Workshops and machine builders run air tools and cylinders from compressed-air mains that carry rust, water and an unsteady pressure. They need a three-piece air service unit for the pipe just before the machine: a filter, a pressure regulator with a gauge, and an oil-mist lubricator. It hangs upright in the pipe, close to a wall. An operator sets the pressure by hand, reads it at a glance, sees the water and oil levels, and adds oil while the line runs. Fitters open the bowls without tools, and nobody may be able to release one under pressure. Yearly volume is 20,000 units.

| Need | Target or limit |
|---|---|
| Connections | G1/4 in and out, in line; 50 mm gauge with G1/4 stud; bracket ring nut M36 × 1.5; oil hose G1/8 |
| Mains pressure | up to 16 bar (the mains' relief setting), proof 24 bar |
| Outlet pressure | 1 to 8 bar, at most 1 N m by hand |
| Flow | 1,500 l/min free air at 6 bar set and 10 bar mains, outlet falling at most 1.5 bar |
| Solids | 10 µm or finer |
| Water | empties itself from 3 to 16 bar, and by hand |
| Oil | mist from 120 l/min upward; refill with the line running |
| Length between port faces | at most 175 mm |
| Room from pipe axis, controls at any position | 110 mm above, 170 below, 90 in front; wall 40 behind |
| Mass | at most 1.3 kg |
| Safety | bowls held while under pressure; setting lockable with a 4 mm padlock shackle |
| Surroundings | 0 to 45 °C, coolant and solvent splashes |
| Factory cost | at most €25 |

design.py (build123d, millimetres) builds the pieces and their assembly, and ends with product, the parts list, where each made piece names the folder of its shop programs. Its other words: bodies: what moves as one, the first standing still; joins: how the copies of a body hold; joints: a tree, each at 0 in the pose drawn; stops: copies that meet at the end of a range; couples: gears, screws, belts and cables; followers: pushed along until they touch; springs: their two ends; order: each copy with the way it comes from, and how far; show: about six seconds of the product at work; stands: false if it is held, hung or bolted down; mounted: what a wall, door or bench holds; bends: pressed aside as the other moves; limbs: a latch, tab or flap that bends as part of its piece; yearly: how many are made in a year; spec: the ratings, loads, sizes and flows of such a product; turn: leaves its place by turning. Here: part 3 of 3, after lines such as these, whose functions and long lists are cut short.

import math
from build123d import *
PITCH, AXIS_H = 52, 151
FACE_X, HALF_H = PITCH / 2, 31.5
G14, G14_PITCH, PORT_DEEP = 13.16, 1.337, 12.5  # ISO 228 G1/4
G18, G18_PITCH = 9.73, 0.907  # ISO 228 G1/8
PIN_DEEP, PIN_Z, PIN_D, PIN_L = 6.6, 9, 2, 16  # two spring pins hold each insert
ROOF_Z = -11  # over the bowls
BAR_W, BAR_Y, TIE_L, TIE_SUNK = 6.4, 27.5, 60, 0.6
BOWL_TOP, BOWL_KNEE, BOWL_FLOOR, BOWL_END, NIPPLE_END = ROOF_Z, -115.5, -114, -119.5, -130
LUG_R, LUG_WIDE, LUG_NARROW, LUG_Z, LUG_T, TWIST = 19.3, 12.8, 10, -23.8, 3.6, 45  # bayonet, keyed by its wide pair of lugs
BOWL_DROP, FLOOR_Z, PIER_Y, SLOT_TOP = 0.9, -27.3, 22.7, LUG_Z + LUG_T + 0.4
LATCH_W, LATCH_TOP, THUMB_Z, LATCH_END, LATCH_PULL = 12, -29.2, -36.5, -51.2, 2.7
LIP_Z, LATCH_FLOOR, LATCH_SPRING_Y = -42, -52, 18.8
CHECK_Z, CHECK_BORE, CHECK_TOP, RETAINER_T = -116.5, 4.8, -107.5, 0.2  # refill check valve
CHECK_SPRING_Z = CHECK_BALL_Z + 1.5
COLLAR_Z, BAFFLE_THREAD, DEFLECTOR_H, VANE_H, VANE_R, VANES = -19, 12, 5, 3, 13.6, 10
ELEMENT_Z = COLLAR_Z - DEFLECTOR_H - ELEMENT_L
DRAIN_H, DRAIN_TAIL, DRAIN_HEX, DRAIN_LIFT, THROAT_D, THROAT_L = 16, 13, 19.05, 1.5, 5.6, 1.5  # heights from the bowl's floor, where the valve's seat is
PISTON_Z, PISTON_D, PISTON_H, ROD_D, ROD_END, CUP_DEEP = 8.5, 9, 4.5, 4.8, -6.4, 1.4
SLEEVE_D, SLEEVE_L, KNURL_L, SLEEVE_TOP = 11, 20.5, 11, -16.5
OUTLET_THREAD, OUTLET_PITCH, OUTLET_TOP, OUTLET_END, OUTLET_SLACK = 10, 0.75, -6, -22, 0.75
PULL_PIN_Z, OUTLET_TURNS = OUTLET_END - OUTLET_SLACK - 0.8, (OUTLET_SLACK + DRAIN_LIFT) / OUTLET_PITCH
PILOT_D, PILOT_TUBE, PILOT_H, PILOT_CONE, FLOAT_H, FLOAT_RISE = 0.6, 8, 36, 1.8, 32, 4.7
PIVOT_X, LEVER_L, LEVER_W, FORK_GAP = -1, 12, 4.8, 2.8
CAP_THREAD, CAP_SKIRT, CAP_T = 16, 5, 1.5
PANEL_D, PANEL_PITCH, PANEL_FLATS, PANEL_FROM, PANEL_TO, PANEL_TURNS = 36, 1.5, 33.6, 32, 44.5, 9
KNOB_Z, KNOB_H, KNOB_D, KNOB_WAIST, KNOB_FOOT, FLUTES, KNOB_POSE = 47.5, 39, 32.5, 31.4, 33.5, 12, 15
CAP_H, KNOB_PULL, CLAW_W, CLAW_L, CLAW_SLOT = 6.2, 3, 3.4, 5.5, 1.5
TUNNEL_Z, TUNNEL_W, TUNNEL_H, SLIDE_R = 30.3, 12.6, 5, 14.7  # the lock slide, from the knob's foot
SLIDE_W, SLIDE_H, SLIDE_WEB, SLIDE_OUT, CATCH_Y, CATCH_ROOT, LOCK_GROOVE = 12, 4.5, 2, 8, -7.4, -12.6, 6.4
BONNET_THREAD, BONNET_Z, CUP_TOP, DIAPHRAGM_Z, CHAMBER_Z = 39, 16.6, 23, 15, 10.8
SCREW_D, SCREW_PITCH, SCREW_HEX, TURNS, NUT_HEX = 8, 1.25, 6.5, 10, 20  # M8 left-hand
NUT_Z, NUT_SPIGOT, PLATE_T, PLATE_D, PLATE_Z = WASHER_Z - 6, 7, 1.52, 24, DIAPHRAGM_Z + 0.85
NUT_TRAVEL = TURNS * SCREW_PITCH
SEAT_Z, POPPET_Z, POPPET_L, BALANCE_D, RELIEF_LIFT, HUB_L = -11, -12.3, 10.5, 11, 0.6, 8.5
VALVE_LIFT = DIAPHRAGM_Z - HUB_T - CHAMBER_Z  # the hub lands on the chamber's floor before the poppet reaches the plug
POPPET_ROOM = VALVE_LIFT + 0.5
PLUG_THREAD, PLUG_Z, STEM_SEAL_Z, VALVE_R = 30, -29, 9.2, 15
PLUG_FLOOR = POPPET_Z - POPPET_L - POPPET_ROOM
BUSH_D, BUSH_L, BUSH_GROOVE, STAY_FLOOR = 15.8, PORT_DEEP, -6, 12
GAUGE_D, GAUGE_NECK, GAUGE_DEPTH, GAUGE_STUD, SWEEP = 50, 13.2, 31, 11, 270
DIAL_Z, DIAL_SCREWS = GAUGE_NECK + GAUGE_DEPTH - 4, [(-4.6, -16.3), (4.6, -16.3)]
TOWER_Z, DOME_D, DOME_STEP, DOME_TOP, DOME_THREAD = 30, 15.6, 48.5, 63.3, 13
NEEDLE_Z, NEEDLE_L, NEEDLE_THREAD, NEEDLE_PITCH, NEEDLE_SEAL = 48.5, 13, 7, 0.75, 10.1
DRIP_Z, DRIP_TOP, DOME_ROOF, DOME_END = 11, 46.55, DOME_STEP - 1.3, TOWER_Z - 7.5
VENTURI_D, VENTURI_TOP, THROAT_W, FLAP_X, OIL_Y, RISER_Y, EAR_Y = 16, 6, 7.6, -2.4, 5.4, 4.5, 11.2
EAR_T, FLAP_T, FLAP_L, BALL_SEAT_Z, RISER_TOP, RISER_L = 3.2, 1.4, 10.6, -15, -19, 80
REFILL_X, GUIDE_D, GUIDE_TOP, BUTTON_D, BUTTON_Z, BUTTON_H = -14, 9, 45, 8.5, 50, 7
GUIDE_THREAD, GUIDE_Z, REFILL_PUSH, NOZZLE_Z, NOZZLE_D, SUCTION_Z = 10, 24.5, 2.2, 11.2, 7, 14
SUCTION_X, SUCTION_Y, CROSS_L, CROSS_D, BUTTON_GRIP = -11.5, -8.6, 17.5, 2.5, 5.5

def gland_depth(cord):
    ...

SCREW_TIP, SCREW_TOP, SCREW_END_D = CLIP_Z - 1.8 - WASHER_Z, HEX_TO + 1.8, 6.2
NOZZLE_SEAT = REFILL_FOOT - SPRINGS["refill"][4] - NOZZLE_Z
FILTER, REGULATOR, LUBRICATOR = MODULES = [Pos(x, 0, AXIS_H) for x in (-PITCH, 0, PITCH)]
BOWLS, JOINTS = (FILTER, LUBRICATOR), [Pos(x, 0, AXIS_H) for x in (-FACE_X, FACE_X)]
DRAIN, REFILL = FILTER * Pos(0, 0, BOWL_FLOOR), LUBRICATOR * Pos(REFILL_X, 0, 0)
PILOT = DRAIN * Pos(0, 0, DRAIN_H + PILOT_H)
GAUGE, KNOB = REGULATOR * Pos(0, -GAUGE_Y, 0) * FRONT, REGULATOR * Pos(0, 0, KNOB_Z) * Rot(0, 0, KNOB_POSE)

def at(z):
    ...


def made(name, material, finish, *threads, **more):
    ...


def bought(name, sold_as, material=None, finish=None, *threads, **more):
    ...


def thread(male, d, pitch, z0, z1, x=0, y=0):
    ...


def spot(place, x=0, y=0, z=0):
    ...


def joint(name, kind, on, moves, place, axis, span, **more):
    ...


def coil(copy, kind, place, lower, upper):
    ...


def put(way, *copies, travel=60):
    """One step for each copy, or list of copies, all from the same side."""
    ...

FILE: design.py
def group(name, first, *steps):
    return {"group": name, "steps": [{"put": [first]}, *[s for more in steps for s in more]]}


def inserts(n):
    return [step for k, out, back in ((2 * n - 1, LEFT, RIGHT), (2 * n, RIGHT, LEFT))
            for step in (group(f"insert {k}", f"Port insert-{k}", put(back, f"Insert O-ring-{k}")), *put(out, f"@insert {k}"), *put(AHEAD, [f"Insert pin-{2 * k - 1}", f"Insert pin-{2 * k}"]))]


def fit_bowl(n, name):
    return [{"put": [f"@{name}"], "turn": {"at": spot(BOWLS[n - 1]), "axis": ABOVE, "angle": -TWIST}, "from": BELOW, "travel": 110},
            *put(AHEAD, f"Latch spring-{n}"), {"put": [f"Latch-{n}"], "path": [[0, 0, -7.5], [0, -30, 0]]},
            group(f"sight tube {n}", f"Reflector-{n}", put(AHEAD, f"Sight glass-{n}"), put(BEHIND, [f"Sight O-ring-{n}", f"Sight O-ring-{n + 2}"])),
            *put(AHEAD, f"@sight tube {n}", f"Sight frame-{n}", [f"Sight screw-{n}", f"Sight screw-{n + 2}"])]


def fit_joiner(n):
    return [*put(AHEAD, f"Front bar-{n}"), *put(BEHIND, f"Rear bar-{n}", [f"Joiner nut-{2 * n - 1}", f"Joiner nut-{2 * n}"]), *put(AHEAD, [f"Joiner screw-{2 * n - 1}", f"Joiner screw-{2 * n}"])]


def bowl_fittings(n):
    return [f"{name}-{n}" for name in ("Bowl O-ring", "Latch spring", "Reflector", "Sight glass", "Sight frame")] + [f"Sight {name}-{k}" for name in ("O-ring", "screw") for k in (n, n + 2)]


ABOVE, BELOW, AHEAD, BEHIND, LEFT, RIGHT = [0, 0, 1], [0, 0, -1], [0, -1, 0], [0, 1, 0], [-1, 0, 0], [1, 0, 0]
NYLON, POM, NBR, BRASS = "PA6-GF30", "acetal (POM)", "rubber NBR", "brass C360"
BLACK, GREY, WHITE, RUBBER, PAINT = "#26262a plastic", "#b4b3b1 plastic", "white plastic", "black rubber", "#b2b1b3 paint"
GAUGE_UNIT = "back-entry pressure gauge 50, 0 to 10 bar, class 1.6, G1/4, long neck"
HOUSINGS = ["Filter housing-1", "Regulator housing-1", "Lubricator housing-1"]
LIDS = ["Filter lid-1", "Regulator lid-1", "Lubricator lid-1"]
COVERS = [["Face cover-1", "Face cover-2"], ["Gauge cover-1", "Gauge cover-2"], ["Face cover-3", "Face cover-4"]]
O_RINGS = {"Insert": "15x1.5", "Joiner": "20x1.8", "Bowl": "31.5x1.5", "Drain": "13x1.5", "Piston": "7x1", "Poppet": "9x1", "Stem": "2.5x1", "Plug": "30x1.5", "Venturi": "16x1", "Dome": "12x1", "Needle": "4x1",
           "Guide": "9x1", "Refill": "4x1.5", "Drip": "4.5x1", "Sight": "3.5x1.5", "Cap": "11x1"}
SIX_BAR = 2430  # degrees of the knob
SLIDE_WAY = spot(Rot(0, 0, KNOB_POSE), y=-1)
VALVE_OPEN = {"pull": KNOB_PULL, "adjust": SIX_BAR, "diaphragm": -VALVE_LIFT, "flap": 70}

product = {
    "name": "Three-piece compressed-air service unit G1/4",
    "yearly": 20000,
    "pieces": {
        **made("Filter housing", NYLON, BLACK, thread(False, BAFFLE_THREAD, 1, COLLAR_Z, ROOF_Z + 1)),
        **made("Regulator housing", NYLON, BLACK, thread(False, BONNET_THREAD, 1.5, CUP_TOP, BONNET_Z), thread(False, PLUG_THREAD, 1.5, PLUG_Z + gland_depth(1.5), PLUG_Z + 10)),
        **made("Lubricator housing", NYLON, BLACK, thread(False, DOME_THREAD, 1, TOWER_Z - gland_depth(1), DOME_END - 1), thread(False, GUIDE_THREAD, 1, TOWER_Z - gland_depth(1), GUIDE_Z - 0.5, REFILL_X)),
        **made("Port insert", "zinc", "zinc", thread(False, G14, G14_PITCH, 0, -PORT_DEEP)), **made("Gauge bush", BRASS, "brass", thread(False, G14, G14_PITCH, 0, -BUSH_L)),
        **made("Face cover", "ABS", GREY), **made("Gauge cover", "ABS", GREY),
        **made("Filter lid", "ABS", GREY), **made("Regulator lid", "ABS", GREY), **made("Lubricator lid", "ABS", GREY),
        **made("Front bar", NYLON, BLACK), **made("Rear bar", NYLON, BLACK),
        **made("Filter bowl", "zinc", PAINT), **made("Oil bowl", "zinc", PAINT, thread(False, G18, G18_PITCH, NIPPLE_END, NIPPLE_END + 8.5)),
        **made("Latch", POM, BLACK), **made("Sight glass", "PA12", "clear"), **made("Reflector", "PA12", "#b59a4c plastic"),  # a clear, solvent-resistant grade, as for the dome and the drip tube
        **made("Sight frame", NYLON, BLACK),
        **made("Deflector", POM, WHITE), **made("Baffle", POM, WHITE, thread(True, BAFFLE_THREAD, 1, ROOF_Z - ELEMENT_Z, COLLAR_Z - ELEMENT_Z - 2)),
        **made("Drain body", BRASS, "brass", thread(True, G14, G14_PITCH, -DRAIN_TAIL, -3), thread(True, CAP_THREAD, 1, DRAIN_H, DRAIN_H - 6),
               thread(False, OUTLET_THREAD, OUTLET_PITCH, -DRAIN_TAIL, OUTLET_TOP + 1.5)),
        **made("Drain stem", BRASS, "brass", thread(False, 4, 0.7, -CUP_DEEP, ROD_END - 1.2)), **made("Drain seal", NBR, RUBBER),
        **made("Drain screw", BRASS, "nickel", thread(True, OUTLET_THREAD, OUTLET_PITCH, OUTLET_TOP, 1.5 - DRAIN_TAIL), thread(True, 8, 1, OUTLET_END, SLEEVE_TOP - 1.2)),
        **made("Drain sleeve", BRASS, "brass", thread(False, 8, 1, 0, -10)), **made("Drain piston", BRASS, "brass", thread(True, 4, 0.7, ROD_END, -CUP_DEEP - 1.1)),
        **made("Drain cap", POM, WHITE, thread(False, CAP_THREAD, 1, -CAP_SKIRT, 0)), **made("Float", "foam", "black foam"), **made("Float lever", POM, WHITE),  # the float is hard closed-cell NBR foam
        **made("Pilot pad", NBR, RUBBER),
        **made("Bonnet", NYLON, BLACK, thread(True, BONNET_THREAD, 1.5, BONNET_Z, CUP_TOP), thread(True, PANEL_D, PANEL_PITCH, PANEL_TO - 1, PANEL_FROM)),
        **made("Knob", POM, BLACK), **made("Knob cap", POM, BLACK), **made("Lock slide", POM, BLACK),
        **made("Adjusting screw", "cold-heading steel C10C", "zinc steel", thread(True, SCREW_D, SCREW_PITCH, SCREW_TIP, -3.3)),
        **made("Spring nut", "zinc", "zinc", thread(False, SCREW_D, SCREW_PITCH, 4, -NUT_SPIGOT)),  # left-hand, like its screw
        **made("Spring plate", "steel DC01", "zinc steel"), **made("Diaphragm", NBR, RUBBER), **made("Slip ring", "PET", WHITE), **made("Relief hub", POM, WHITE, thread(True, 6, 1, HUB_L, 1.5)),  # the diaphragm has a polyester fabric ply moulded in
        **made("Valve stem", BRASS, "brass"), **made("Poppet", BRASS, "brass"), **made("Poppet seal", NBR, RUBBER),
        **made("Bottom plug", NYLON, BLACK, thread(True, PLUG_THREAD, 1.5, 9, gland_depth(1.5))),
        **made("Venturi", POM, WHITE), **made("Flap", NBR, RUBBER), **made("Ball seat", POM, WHITE), **made("Riser", "PA6", WHITE, flexible=True),
        **made("Sight dome", "PA12", "clear", thread(True, DOME_THREAD, 1, DOME_END - TOWER_Z, -gland_depth(1)), thread(False, NEEDLE_THREAD, NEEDLE_PITCH, DOME_ROOF - TOWER_Z, NEEDLE_Z + 4 + 2 * NEEDLE_PITCH - TOWER_Z)),
        **made("Drip tube", "PA12", "clear"), **made("Metering screw", BRASS, "brass", thread(True, NEEDLE_THREAD, NEEDLE_PITCH, 0, 4)),
        **made("Blanking plug", NYLON, BLACK), **made("Refill nozzle", BRASS, "brass"), **made("Refill guide", POM, BLACK, thread(True, GUIDE_THREAD, 1, GUIDE_Z - TOWER_Z, -gland_depth(1))),
        **made("Refill stem", POM, BLACK, thread(True, 6, 1, BUTTON_Z - GUIDE_Z + BUTTON_GRIP, BUTTON_Z - GUIDE_Z)), **made("Refill button", POM, GREY, thread(False, 6, 1, 0, BUTTON_GRIP)),
        **made("Ball retainer", "stainless spring steel 301", "stainless steel", flexible=True),
        **made("Main spring", "spring steel", "steel"),
        **{k: v for name in ("Return", "Latch", "Drain", "Refill", "Check") for k, v in made(f"{name} spring", "stainless steel 304", "stainless steel").items()},
        **{f"{name} O-ring": {"bought": f"ORING {size}", "material": NBR} for name, size in O_RINGS.items()},
        **bought("Joiner screw", f"countersunk screw ISO 7046 M3x{TIE_L}, cross recess, locking patch", "bolt steel 23MnB4", "blackened steel", thread(True, 3, 0.5, -TIE_L, -1.65), grams=3),
        **bought("Joiner nut", "ISO4032 M3"), **bought("Hub nut", "ISO4032 M6"), **bought("Thrust washer", "ISO7089 M8"), **bought("Stop ring", "DIN6799 6"), **bought("Knob ring", "DIN6799 5"),
        **bought("Sight screw", "thread-forming screw DIN 7500 OE M3x10, hexalobular socket", "bolt steel 23MnB4", "blackened steel", thread(True, 3, -0.5, -10, 0), grams=1),
        **bought("Pull pin", "coiled spring pin ISO 8750 1.5x6", "stainless spring steel 301", "stainless steel", grams=0.06),
        **bought("Insert pin", f"slotted spring pin ISO 8752 {PIN_D} x {PIN_L}, heavy duty, 2.82 kN", "spring steel", "oiled spring steel", grams=0.24, flexible=True),
        **bought("Venturi screw", "TAPPING 2.2x9.5"), **bought("Lever pin", "coiled spring pin ISO 8750 1x4", "stainless spring steel 301", "stainless steel", grams=0.02),
        **bought("Filter element", "porous sintered polyethylene filter element 5 um, 19 x 14 x 26", "HDPE", WHITE, grams=2),
        **bought("Strainer", "porous sintered bronze suction strainer with barbed tail for 3 mm bore", "sintered bronze", "bronze", grams=1),
        **bought("Drain nut", "brass lock nut G1/4, 17 across flats", "brass", "brass", thread(False, G14, G14_PITCH, 0, 3), grams=3),
        **bought("Port plug", "screw plug DIN908 G1/4, steel, hexagon socket 6", "mild steel S235", "zinc steel", thread(True, G14, G14_PITCH, -2, -12), grams=16),
        **bought("Plug washer", "flat sealing ring G1/4, polyamide", "PA6", WHITE, grams=0.2), **bought("Gauge seal", "gauge sealing sleeve G1/4, NBR, 5 x 10 x 6", NBR, RUBBER, grams=0.4),
        **bought("Oil check ball", "BALL 3", "stainless steel 304"), **bought("Refill check ball", "NBR valve ball 4", NBR, RUBBER, grams=0.05),
        **bought("Gauge stem", GAUGE_UNIT, "brass", "brass", thread(True, G14, G14_PITCH, 0, -GAUGE_STUD), grams=34),
        **bought("Gauge case", GAUGE_UNIT, "ABS", BLACK, *[thread(False, 1.6, 0.35, DIAL_Z, DIAL_Z - 5, *place) for place in DIAL_SCREWS], grams=40),
        **bought("Gauge window", GAUGE_UNIT, "acrylic", "clear", grams=3),
        **bought("Gauge dial", GAUGE_UNIT, "aluminium", "white paint", grams=2.4), **bought("Gauge pointer", GAUGE_UNIT, "aluminium", "black paint", grams=0.2),
        **bought("Dial screw", GAUGE_UNIT, "brass", "brass", thread(True, 1.6, 0.35, -4, 0), grams=0.1),
    },
    "bodies": {
        "frame": HOUSINGS,
        "screw": ["Adjusting screw-1", "Stop ring-1", "Knob ring-1"], "knob": ["Knob-1", "Knob cap-1"], "lock": ["Lock slide-1"], "nut": ["Spring nut-1"],
        "diaphragm": ["Spring plate-1", "Relief hub-1", "Hub nut-1"],
        "poppet": ["Poppet-1", "Poppet seal-1", "Poppet O-ring-1", "Valve stem-1", "Stem O-ring-1"],
        "pointer": ["Gauge pointer-1"], "needle": ["Metering screw-1", "Needle O-ring-1"], "button": ["Refill stem-1", "Refill O-ring-1", "Refill button-1"],
        "filter bowl": ["Filter bowl-1", *bowl_fittings(1), "Drain body-1", "Drain O-ring-1", "Drain nut-1", "Drain spring-1", "Cap O-ring-1", "Drain cap-1", "Lever pin-1", "Lever pin-2"],
        "oil bowl": ["Oil bowl-1", *bowl_fittings(2), "Check spring-1", "Ball retainer-1"],
        "filter latch": ["Latch-1"], "oil latch": ["Latch-2"],
        "drain valve": ["Drain stem-1", "Drain seal-1", "Pull pin-1", "Drain piston-1", "Piston O-ring-1"], "drain screw": ["Drain screw-1", "Drain sleeve-1"],
        "oil check": ["Oil check ball-1"], "refill check": ["Refill check ball-1"], "float": ["Float-1"], "lever": ["Float lever-1", "Pilot pad-1"],
    },

    "joins": [
        *[[f"Insert pin-{k + 1}", HOUSINGS[k // 4], "press"] for k in range(12)], *[[HOUSINGS[1], f"Gauge bush-{n}", "overmould"] for n in (1, 2)],
        *[[cover, housing, "snap"] for housing, lid, covers in zip(HOUSINGS, LIDS, COVERS) for cover in (lid, *covers)],
        *[[f"Sight glass-{n}", f"Reflector-{n}", "weld"] for n in (1, 2)], ["Ball seat-1", "Venturi-1", "weld"],  # all welds are ultrasonic; the lips that melt are left off
        ["Drip tube-1", "Sight dome-1", "weld"], ["Blanking plug-1", HOUSINGS[2], "weld"],
        ["Drain piston-1", "Drain stem-1", "glue"], ["Drain sleeve-1", "Drain screw-1", "glue"],  # anaerobic sealant locks and seals their threads
        ["Poppet seal-1", "Poppet-1", "glue"], ["Drain seal-1", "Drain stem-1", "glue"],  # bonded to the brass under heat
        ["Gauge window-1", "Gauge case-1", "press"], ["Knob cap-1", "Knob-1", "snap"], ["Valve stem-1", "Poppet-1", "press"],
        *[[f"Lever pin-{n}", "Drain cap-1", "press"] for n in (1, 2)], ["Pull pin-1", "Drain stem-1", "press"], ["Pilot pad-1", "Float lever-1", "press"],
        ["Refill nozzle-1", HOUSINGS[2], "press"],
        ["Riser-1", "Ball seat-1", "press"], ["Strainer-1", "Riser-1", "press"], ["Ball retainer-1", "Oil bowl-1", "press"],  # on barbs
    ],
    "joints": [
        joint("adjust", "hinge", "frame", "screw", REGULATOR, BELOW, [0, 360 * TURNS], after={"pull": KNOB_PULL}, holds_by=["Knob-1", "Bonnet-1"]),
        joint("pull", "slide", "screw", "knob", KNOB, ABOVE, [0, KNOB_PULL], holds_by=["Knob-1", "Bonnet-1"]),
        joint("lock", "slide", "knob", "lock", KNOB * at(TUNNEL_Z), SLIDE_WAY, [0, SLIDE_OUT], holds_by=["Lock slide-1", "Knob-1"]),
        joint("nut", "slide", "frame", "nut", REGULATOR * at(NUT_Z), ABOVE, [-NUT_TRAVEL, 0]),
        joint("diaphragm", "slide", "frame", "diaphragm", REGULATOR * at(DIAPHRAGM_Z), ABOVE, [-VALVE_LIFT, RELIEF_LIFT], after={"pull": KNOB_PULL, "adjust": 360 * 3}, holds_by="load"),
        joint("poppet", "slide", "frame", "poppet", REGULATOR * at(POPPET_Z), ABOVE, [-POPPET_ROOM, 0]),
        joint("pointer", "hinge", "frame", "pointer", GAUGE * at(DIAL_Z), BEHIND, [0, SWEEP], holds_by="load"),
        joint("needle", "screw", "frame", "needle", LUBRICATOR * at(NEEDLE_Z), ABOVE, [-360, 720], pitch=NEEDLE_PITCH, holds_by=["Needle O-ring-1", "Sight dome-1"]),
        joint("refill", "slide", "frame", "button", REFILL * at(GUIDE_Z), ABOVE, [-REFILL_PUSH, 0]),
        *[j for name, bowl in zip(("filter", "oil"), BOWLS) for j in (  # bayonets: at the end of the turn the bowl pulls off downward
            joint(f"{name} bowl", "turn-slide", "frame", f"{name} bowl", bowl, ABOVE, {"turn": [-TWIST, 0], "slide": [-BOWL_DROP, 0]}, after={f"{name} latch": -LATCH_PULL}, holds_by="load"),
            joint(f"{name} latch", "slide", f"{name} bowl", f"{name} latch", bowl * Pos(0, -LATCH_SPRING_Y, LIP_Z), ABOVE, [-LATCH_PULL, 0]))],
        joint("oil check", "slide", "frame", "oil check", LUBRICATOR * Pos(0, RISER_Y, BALL_SEAT_Z), ABOVE, [0, 2], holds_by="load"),
        joint("refill check", "slide", "oil bowl", "refill check", LUBRICATOR * at(CHECK_Z), ABOVE, [0, 1]),
        joint("drain", "slide", "filter bowl", "drain valve", DRAIN, ABOVE, [-DRAIN_LIFT, 0]),
        joint("drain screw", "screw", "filter bowl", "drain screw", DRAIN * at(-DRAIN_TAIL), ABOVE, [-360 * OUTLET_TURNS, 0], pitch=OUTLET_PITCH),
        joint("float", "slide", "filter bowl", "float", DRAIN * at(DRAIN_H), ABOVE, [0, FLOAT_RISE], holds_by="load"),
        joint("lever", "hinge", "filter bowl", "lever", PILOT * Pos(PIVOT_X, 0), AHEAD, [0, 22]),
    ],
    "stops": [
        {"joint": "pull", "at": 0, "between": ["Knob-1", "Bonnet-1"]}, {"joint": "pull", "at": KNOB_PULL, "between": ["Knob-1", "Knob ring-1"]},
        *[{"joint": "lock", "at": end, "between": ["Lock slide-1", "Adjusting screw-1"]} for end in (0, SLIDE_OUT)],
        {"joint": "diaphragm", "at": -VALVE_LIFT, "between": ["Relief hub-1", HOUSINGS[1]]}, {"joint": "diaphragm", "at": RELIEF_LIFT, "between": ["Spring plate-1", "Bonnet-1"]},
        {"joint": "nut", "at": 0, "between": ["Spring nut-1", "Adjusting screw-1"]}, {"joint": "nut", "at": -NUT_TRAVEL, "between": ["Spring nut-1", "Stop ring-1"]},
        {"joint": "poppet", "at": 0, "between": ["Poppet seal-1", HOUSINGS[1]]}, {"joint": "poppet", "at": -POPPET_ROOM, "between": ["Poppet-1", "Bottom plug-1"]},
        {"joint": "needle", "at": -360, "between": ["Metering screw-1", "Drip tube-1"]}, {"joint": "needle", "at": 720, "between": ["Metering screw-1", "Sight dome-1"]},
        {"joint": "refill", "at": 0, "between": ["Refill O-ring-1", "Refill guide-1"]}, {"joint": "refill", "at": -REFILL_PUSH, "between": ["Refill stem-1", "Refill nozzle-1"]},
        *[s for n, name, body in ((1, "filter", HOUSINGS[0]), (2, "oil", HOUSINGS[2])) for s in (
            *[{"joint": f"{name} bowl.{way}", "at": end, "between": [f"{name.title()} bowl-1", body]} for way, end in (("turn", 0), ("slide", 0), ("slide", -BOWL_DROP))],
            {"joint": f"{name} latch", "at": 0, "between": [f"Latch-{n}", f"{name.title()} bowl-1"]},
            {"joint": f"{name} latch", "at": -LATCH_PULL, "between": [f"Latch-{n}", f"Sight frame-{n}"]})],
        {"joint": "drain", "at": 0, "between": ["Drain stem-1", "Drain body-1"]}, {"joint": "drain", "at": -DRAIN_LIFT, "between": ["Drain piston-1", "Drain body-1"]},
        {"joint": "oil check", "at": 0, "between": ["Oil check ball-1", "Ball seat-1"]}, {"joint": "refill check", "at": 0, "between": ["Refill check ball-1", "Oil bowl-1"]},
        {"joint": "drain screw", "at": 0, "between": ["Drain screw-1", "Drain body-1"]},
        {"joint": "float", "at": 0, "between": ["Float-1", "Drain cap-1"]}, {"joint": "float", "at": FLOAT_RISE, "between": ["Float-1", "Lever pin-1"]}, {"joint": "lever", "at": 0, "between": ["Pilot pad-1", "Drain cap-1"]},
    ],
    "couples": [{"follows": "nut", "drive": "adjust", "ratio": -SCREW_PITCH / 360, "between": ["Spring nut-1", "Adjusting screw-1"], "left": True}],
    "followers": [
        {"joint": "poppet", "between": ["Valve stem-1", "Relief hub-1"], "toward": 1},
        {"joint": "lever", "between": ["Float lever-1", "Float-1"], "toward": -1},
        {"joint": "drain", "between": ["Pull pin-1", "Drain screw-1"], "toward": 1}, {"joint": "catch", "between": ["catch", "Knob-1"], "toward": -1},
        *[{"joint": name, "between": [name, "Bonnet-1"], "toward": -1} for name in ("front claw", "rear claw")],
    ],
    "limbs": [
        {"name": "flap", "of": "Flap-1", "box": [[FLAP_X - 1, -4, -FLAP_L - 0.2], [FLAP_X + 1, 4, -1]], "at": spot(LUBRICATOR, FLAP_X, 0, VENTURI_TOP - 1), "axis": AHEAD, "range": [0, 70]},
        {"name": "catch", "of": "Lock slide-1", "box": [[SLIDE_W / 2 - 1.2, CATCH_ROOT + 0.1, -1], [SLIDE_W, CATCH_Y + 1.3, SLIDE_H + 1]], "at": spot(KNOB, SLIDE_W / 2 - 0.45, CATCH_ROOT, TUNNEL_Z), "axis": ABOVE, "range": [0, 6]},
        *[{"name": name, "of": "Knob-1", "box": [[0.2 - CLAW_W / 2 - CLAW_SLOT, min(12 * s, 18 * s), -1], [CLAW_W / 2 + CLAW_SLOT - 0.2, max(12 * s, 18 * s), CLAW_L - 0.1]], "at": spot(KNOB, 0, 15.4 * s, CLAW_L),
           "axis": spot(Rot(0, 0, KNOB_POSE), s), "range": [0, 5]}
          for name, s in (("front claw", -1), ("rear claw", 1))],
    ],
    "bends": [["Diaphragm-1", copy] for copy in ("Spring plate-1", "Relief hub-1", "Hub nut-1")],  # its middle is clamped between them and travels with them
    "springs": [
        coil("Main spring-1", "main", REGULATOR * at(PLATE_Z + PLATE_T), "diaphragm", "nut"), coil("Return spring-1", "return", REGULATOR * at(PLUG_FLOOR), "frame", "poppet"),
        coil("Drain spring-1", "drain", DRAIN * at(THROAT_L), "filter bowl", "drain valve"), coil("Refill spring-1", "refill", REFILL * at(NOZZLE_Z + NOZZLE_SEAT), "frame", "button"),
        coil("Check spring-1", "check", LUBRICATOR * at(CHECK_SPRING_Z), "refill check", "oil bowl"),
        *[coil(f"Latch spring-{n}", "latch", BOWLS[n - 1] * Pos(0, -LATCH_SPRING_Y, LATCH_FLOOR), f"{name} bowl", f"{name} latch") for n, name in ((1, "filter"), (2, "oil"))],
    ],
    "order": [  # threaded pieces are screwed in along the way given
        group("drain cap", "Drain cap-1", put(ABOVE, "Float-1"), [group("lever", "Float lever-1", put(BELOW, "Pilot pad-1"))], put(ABOVE, "@lever"), put(AHEAD, "Lever pin-1"), put(BEHIND, "Lever pin-2")),
        group("drain stem", "Drain stem-1", put(ABOVE, "Drain seal-1")),
        group("piston", "Drain piston-1", put(ABOVE, "Piston O-ring-1")),
        group("drain", "Drain body-1", put(BELOW, "Drain O-ring-1", "@drain stem"), put(ABOVE, "Drain spring-1", "@piston", "Cap O-ring-1", "@drain cap"),
              put(BELOW, "Drain screw-1"), put(LEFT, "Pull pin-1")),
        group("filter bowl", "Filter bowl-1", put(ABOVE, "Bowl O-ring-1", "@drain", travel=130), put(BELOW, "Drain nut-1", "Drain sleeve-1")),
        group("baffle", "Baffle-1", put(ABOVE, "Filter element-1", "Deflector-1")),
        group("filter", HOUSINGS[0], inserts(1), put(BELOW, "@baffle"), fit_bowl(1, "filter bowl")),
        group("poppet", "Poppet-1", put(ABOVE, "Poppet seal-1", "Valve stem-1", "Stem O-ring-1"), put(BELOW, "Poppet O-ring-1")),
        group("plug", "Bottom plug-1", put(ABOVE, "Plug O-ring-1", "Return spring-1", "@poppet")),
        group("diaphragm", "Relief hub-1", put(ABOVE, "Diaphragm-1", "Spring plate-1", "Hub nut-1")),
        group("screw", "Adjusting screw-1", put(BELOW, "Spring nut-1"), put(LEFT, "Stop ring-1"), put(ABOVE, "Thrust washer-1")),
        group("knob", "Knob-1", put(SLIDE_WAY, "Lock slide-1")),
        group("regulator", HOUSINGS[1], put(AHEAD, "Gauge bush-1"), put(BEHIND, "Gauge bush-2"),  # the bushes stand in the mould, and the housing is moulded round them
              inserts(2), put(BELOW, "@plug"), put(ABOVE, "@diaphragm", "Slip ring-1", "Main spring-1", "@screw", "Bonnet-1", travel=80), put(BEHIND, "Plug washer-1", "Port plug-1")),
        group("venturi", "Venturi-1", put(ABOVE, "Venturi O-ring-1", "Flap-1"), put(BELOW, "Oil check ball-1", "Ball seat-1", "Riser-1", "Strainer-1")),
        group("needle", "Metering screw-1", put(ABOVE, "Needle O-ring-1")),
        group("dome", "Sight dome-1", put(BELOW, "@needle", "Drip tube-1", "Dome O-ring-1")),
        group("refill stem", "Refill stem-1", put(ABOVE, "Refill O-ring-1")),
        group("refill valve", "Refill guide-1", put(BELOW, "Guide O-ring-1", "@refill stem"), put(ABOVE, "Refill button-1")),
        group("oil bowl", "Oil bowl-1", put(ABOVE, "Bowl O-ring-2", "Refill check ball-1", "Check spring-1", "Ball retainer-1", travel=130)),
        group("lubricator", HOUSINGS[2], inserts(3), put(AHEAD, "Blanking plug-1"), put(BELOW, "@venturi", ["Venturi screw-1", "Venturi screw-2"]),
              put(ABOVE, "Refill nozzle-1", "Refill spring-1", "@refill valve", "Drip O-ring-1", "@dome"), fit_bowl(2, "oil bowl")),
        {"put": ["@regulator"]}, *put(LEFT, "Joiner O-ring-1", "@filter"), *fit_joiner(1), *put(RIGHT, "Joiner O-ring-2", "@lubricator"), *fit_joiner(2),
        *put(AHEAD, [front for front, _ in COVERS]), *put(BEHIND, [rear for _, rear in COVERS]), *put(ABOVE, LIDS, "@knob", travel=80), *put(LEFT, "Knob ring-1", travel=30), *put(ABOVE, "Knob cap-1"),
        *put(AHEAD, "Gauge seal-1", ["Gauge stem-1", "Gauge case-1", "Gauge dial-1", "Dial screw-1", "Dial screw-2", "Gauge pointer-1", "Gauge window-1"]),
    ],
    "show": [
        {"move": {"pull": KNOB_PULL}, "seconds": 0.5},
        {"move": {"adjust": SIX_BAR, "diaphragm": -VALVE_LIFT, "pointer": 0.6 * SWEEP, "flap": 70}, "seconds": 3},
        {"move": {"pull": 0}, "seconds": 0.5},
        {"move": {"lock": SLIDE_OUT, "needle": 720, "refill": -REFILL_PUSH, "float": FLOAT_RISE, "drain screw": -360 * OUTLET_TURNS}, "seconds": 1.2},
        {"move": {"refill": 0, "float": 0, "drain screw": 0}, "seconds": 0.8},
    ],
    "stands": False, "mounted": ["Port insert-1", "Port insert-6"],  # it hangs in the pipe
    "spec": {
        "size": [3 * PITCH, None, AXIS_H + KNOB_Z + KNOB_H + CAP_H], "grams": 1180,
        "mates": [["Port insert-1", "G1/4 port", spot(FILTER, -FACE_X), LEFT], ["Port insert-6", "G1/4 port", spot(LUBRICATOR, FACE_X), RIGHT],
                  ["Gauge bush-1", "G1/4 port"], ["Gauge bush-2", "G1/4 port"], ["Oil bowl-1", "G1/8"], ["Bonnet-1", "M36x1.5"]],
        "work": [{"drive": "adjust", "by": "hand", "out": "nut", "travel": NUT_TRAVEL, "newtons": 490}],  # the spring force for 8 bar
        "loads": [{"in": copy, "bar": 16} for copy in ("Filter bowl-1", "Oil bowl-1", *HOUSINGS)],
        "flows": [{"of": "air", "bar": 16, "in": spot(FILTER, 3 - FACE_X), "out": spot(LUBRICATOR, FACE_X - 3), "open": VALVE_OPEN, "shut": {"diaphragm": 0}, "bore": 8}],
    },
}
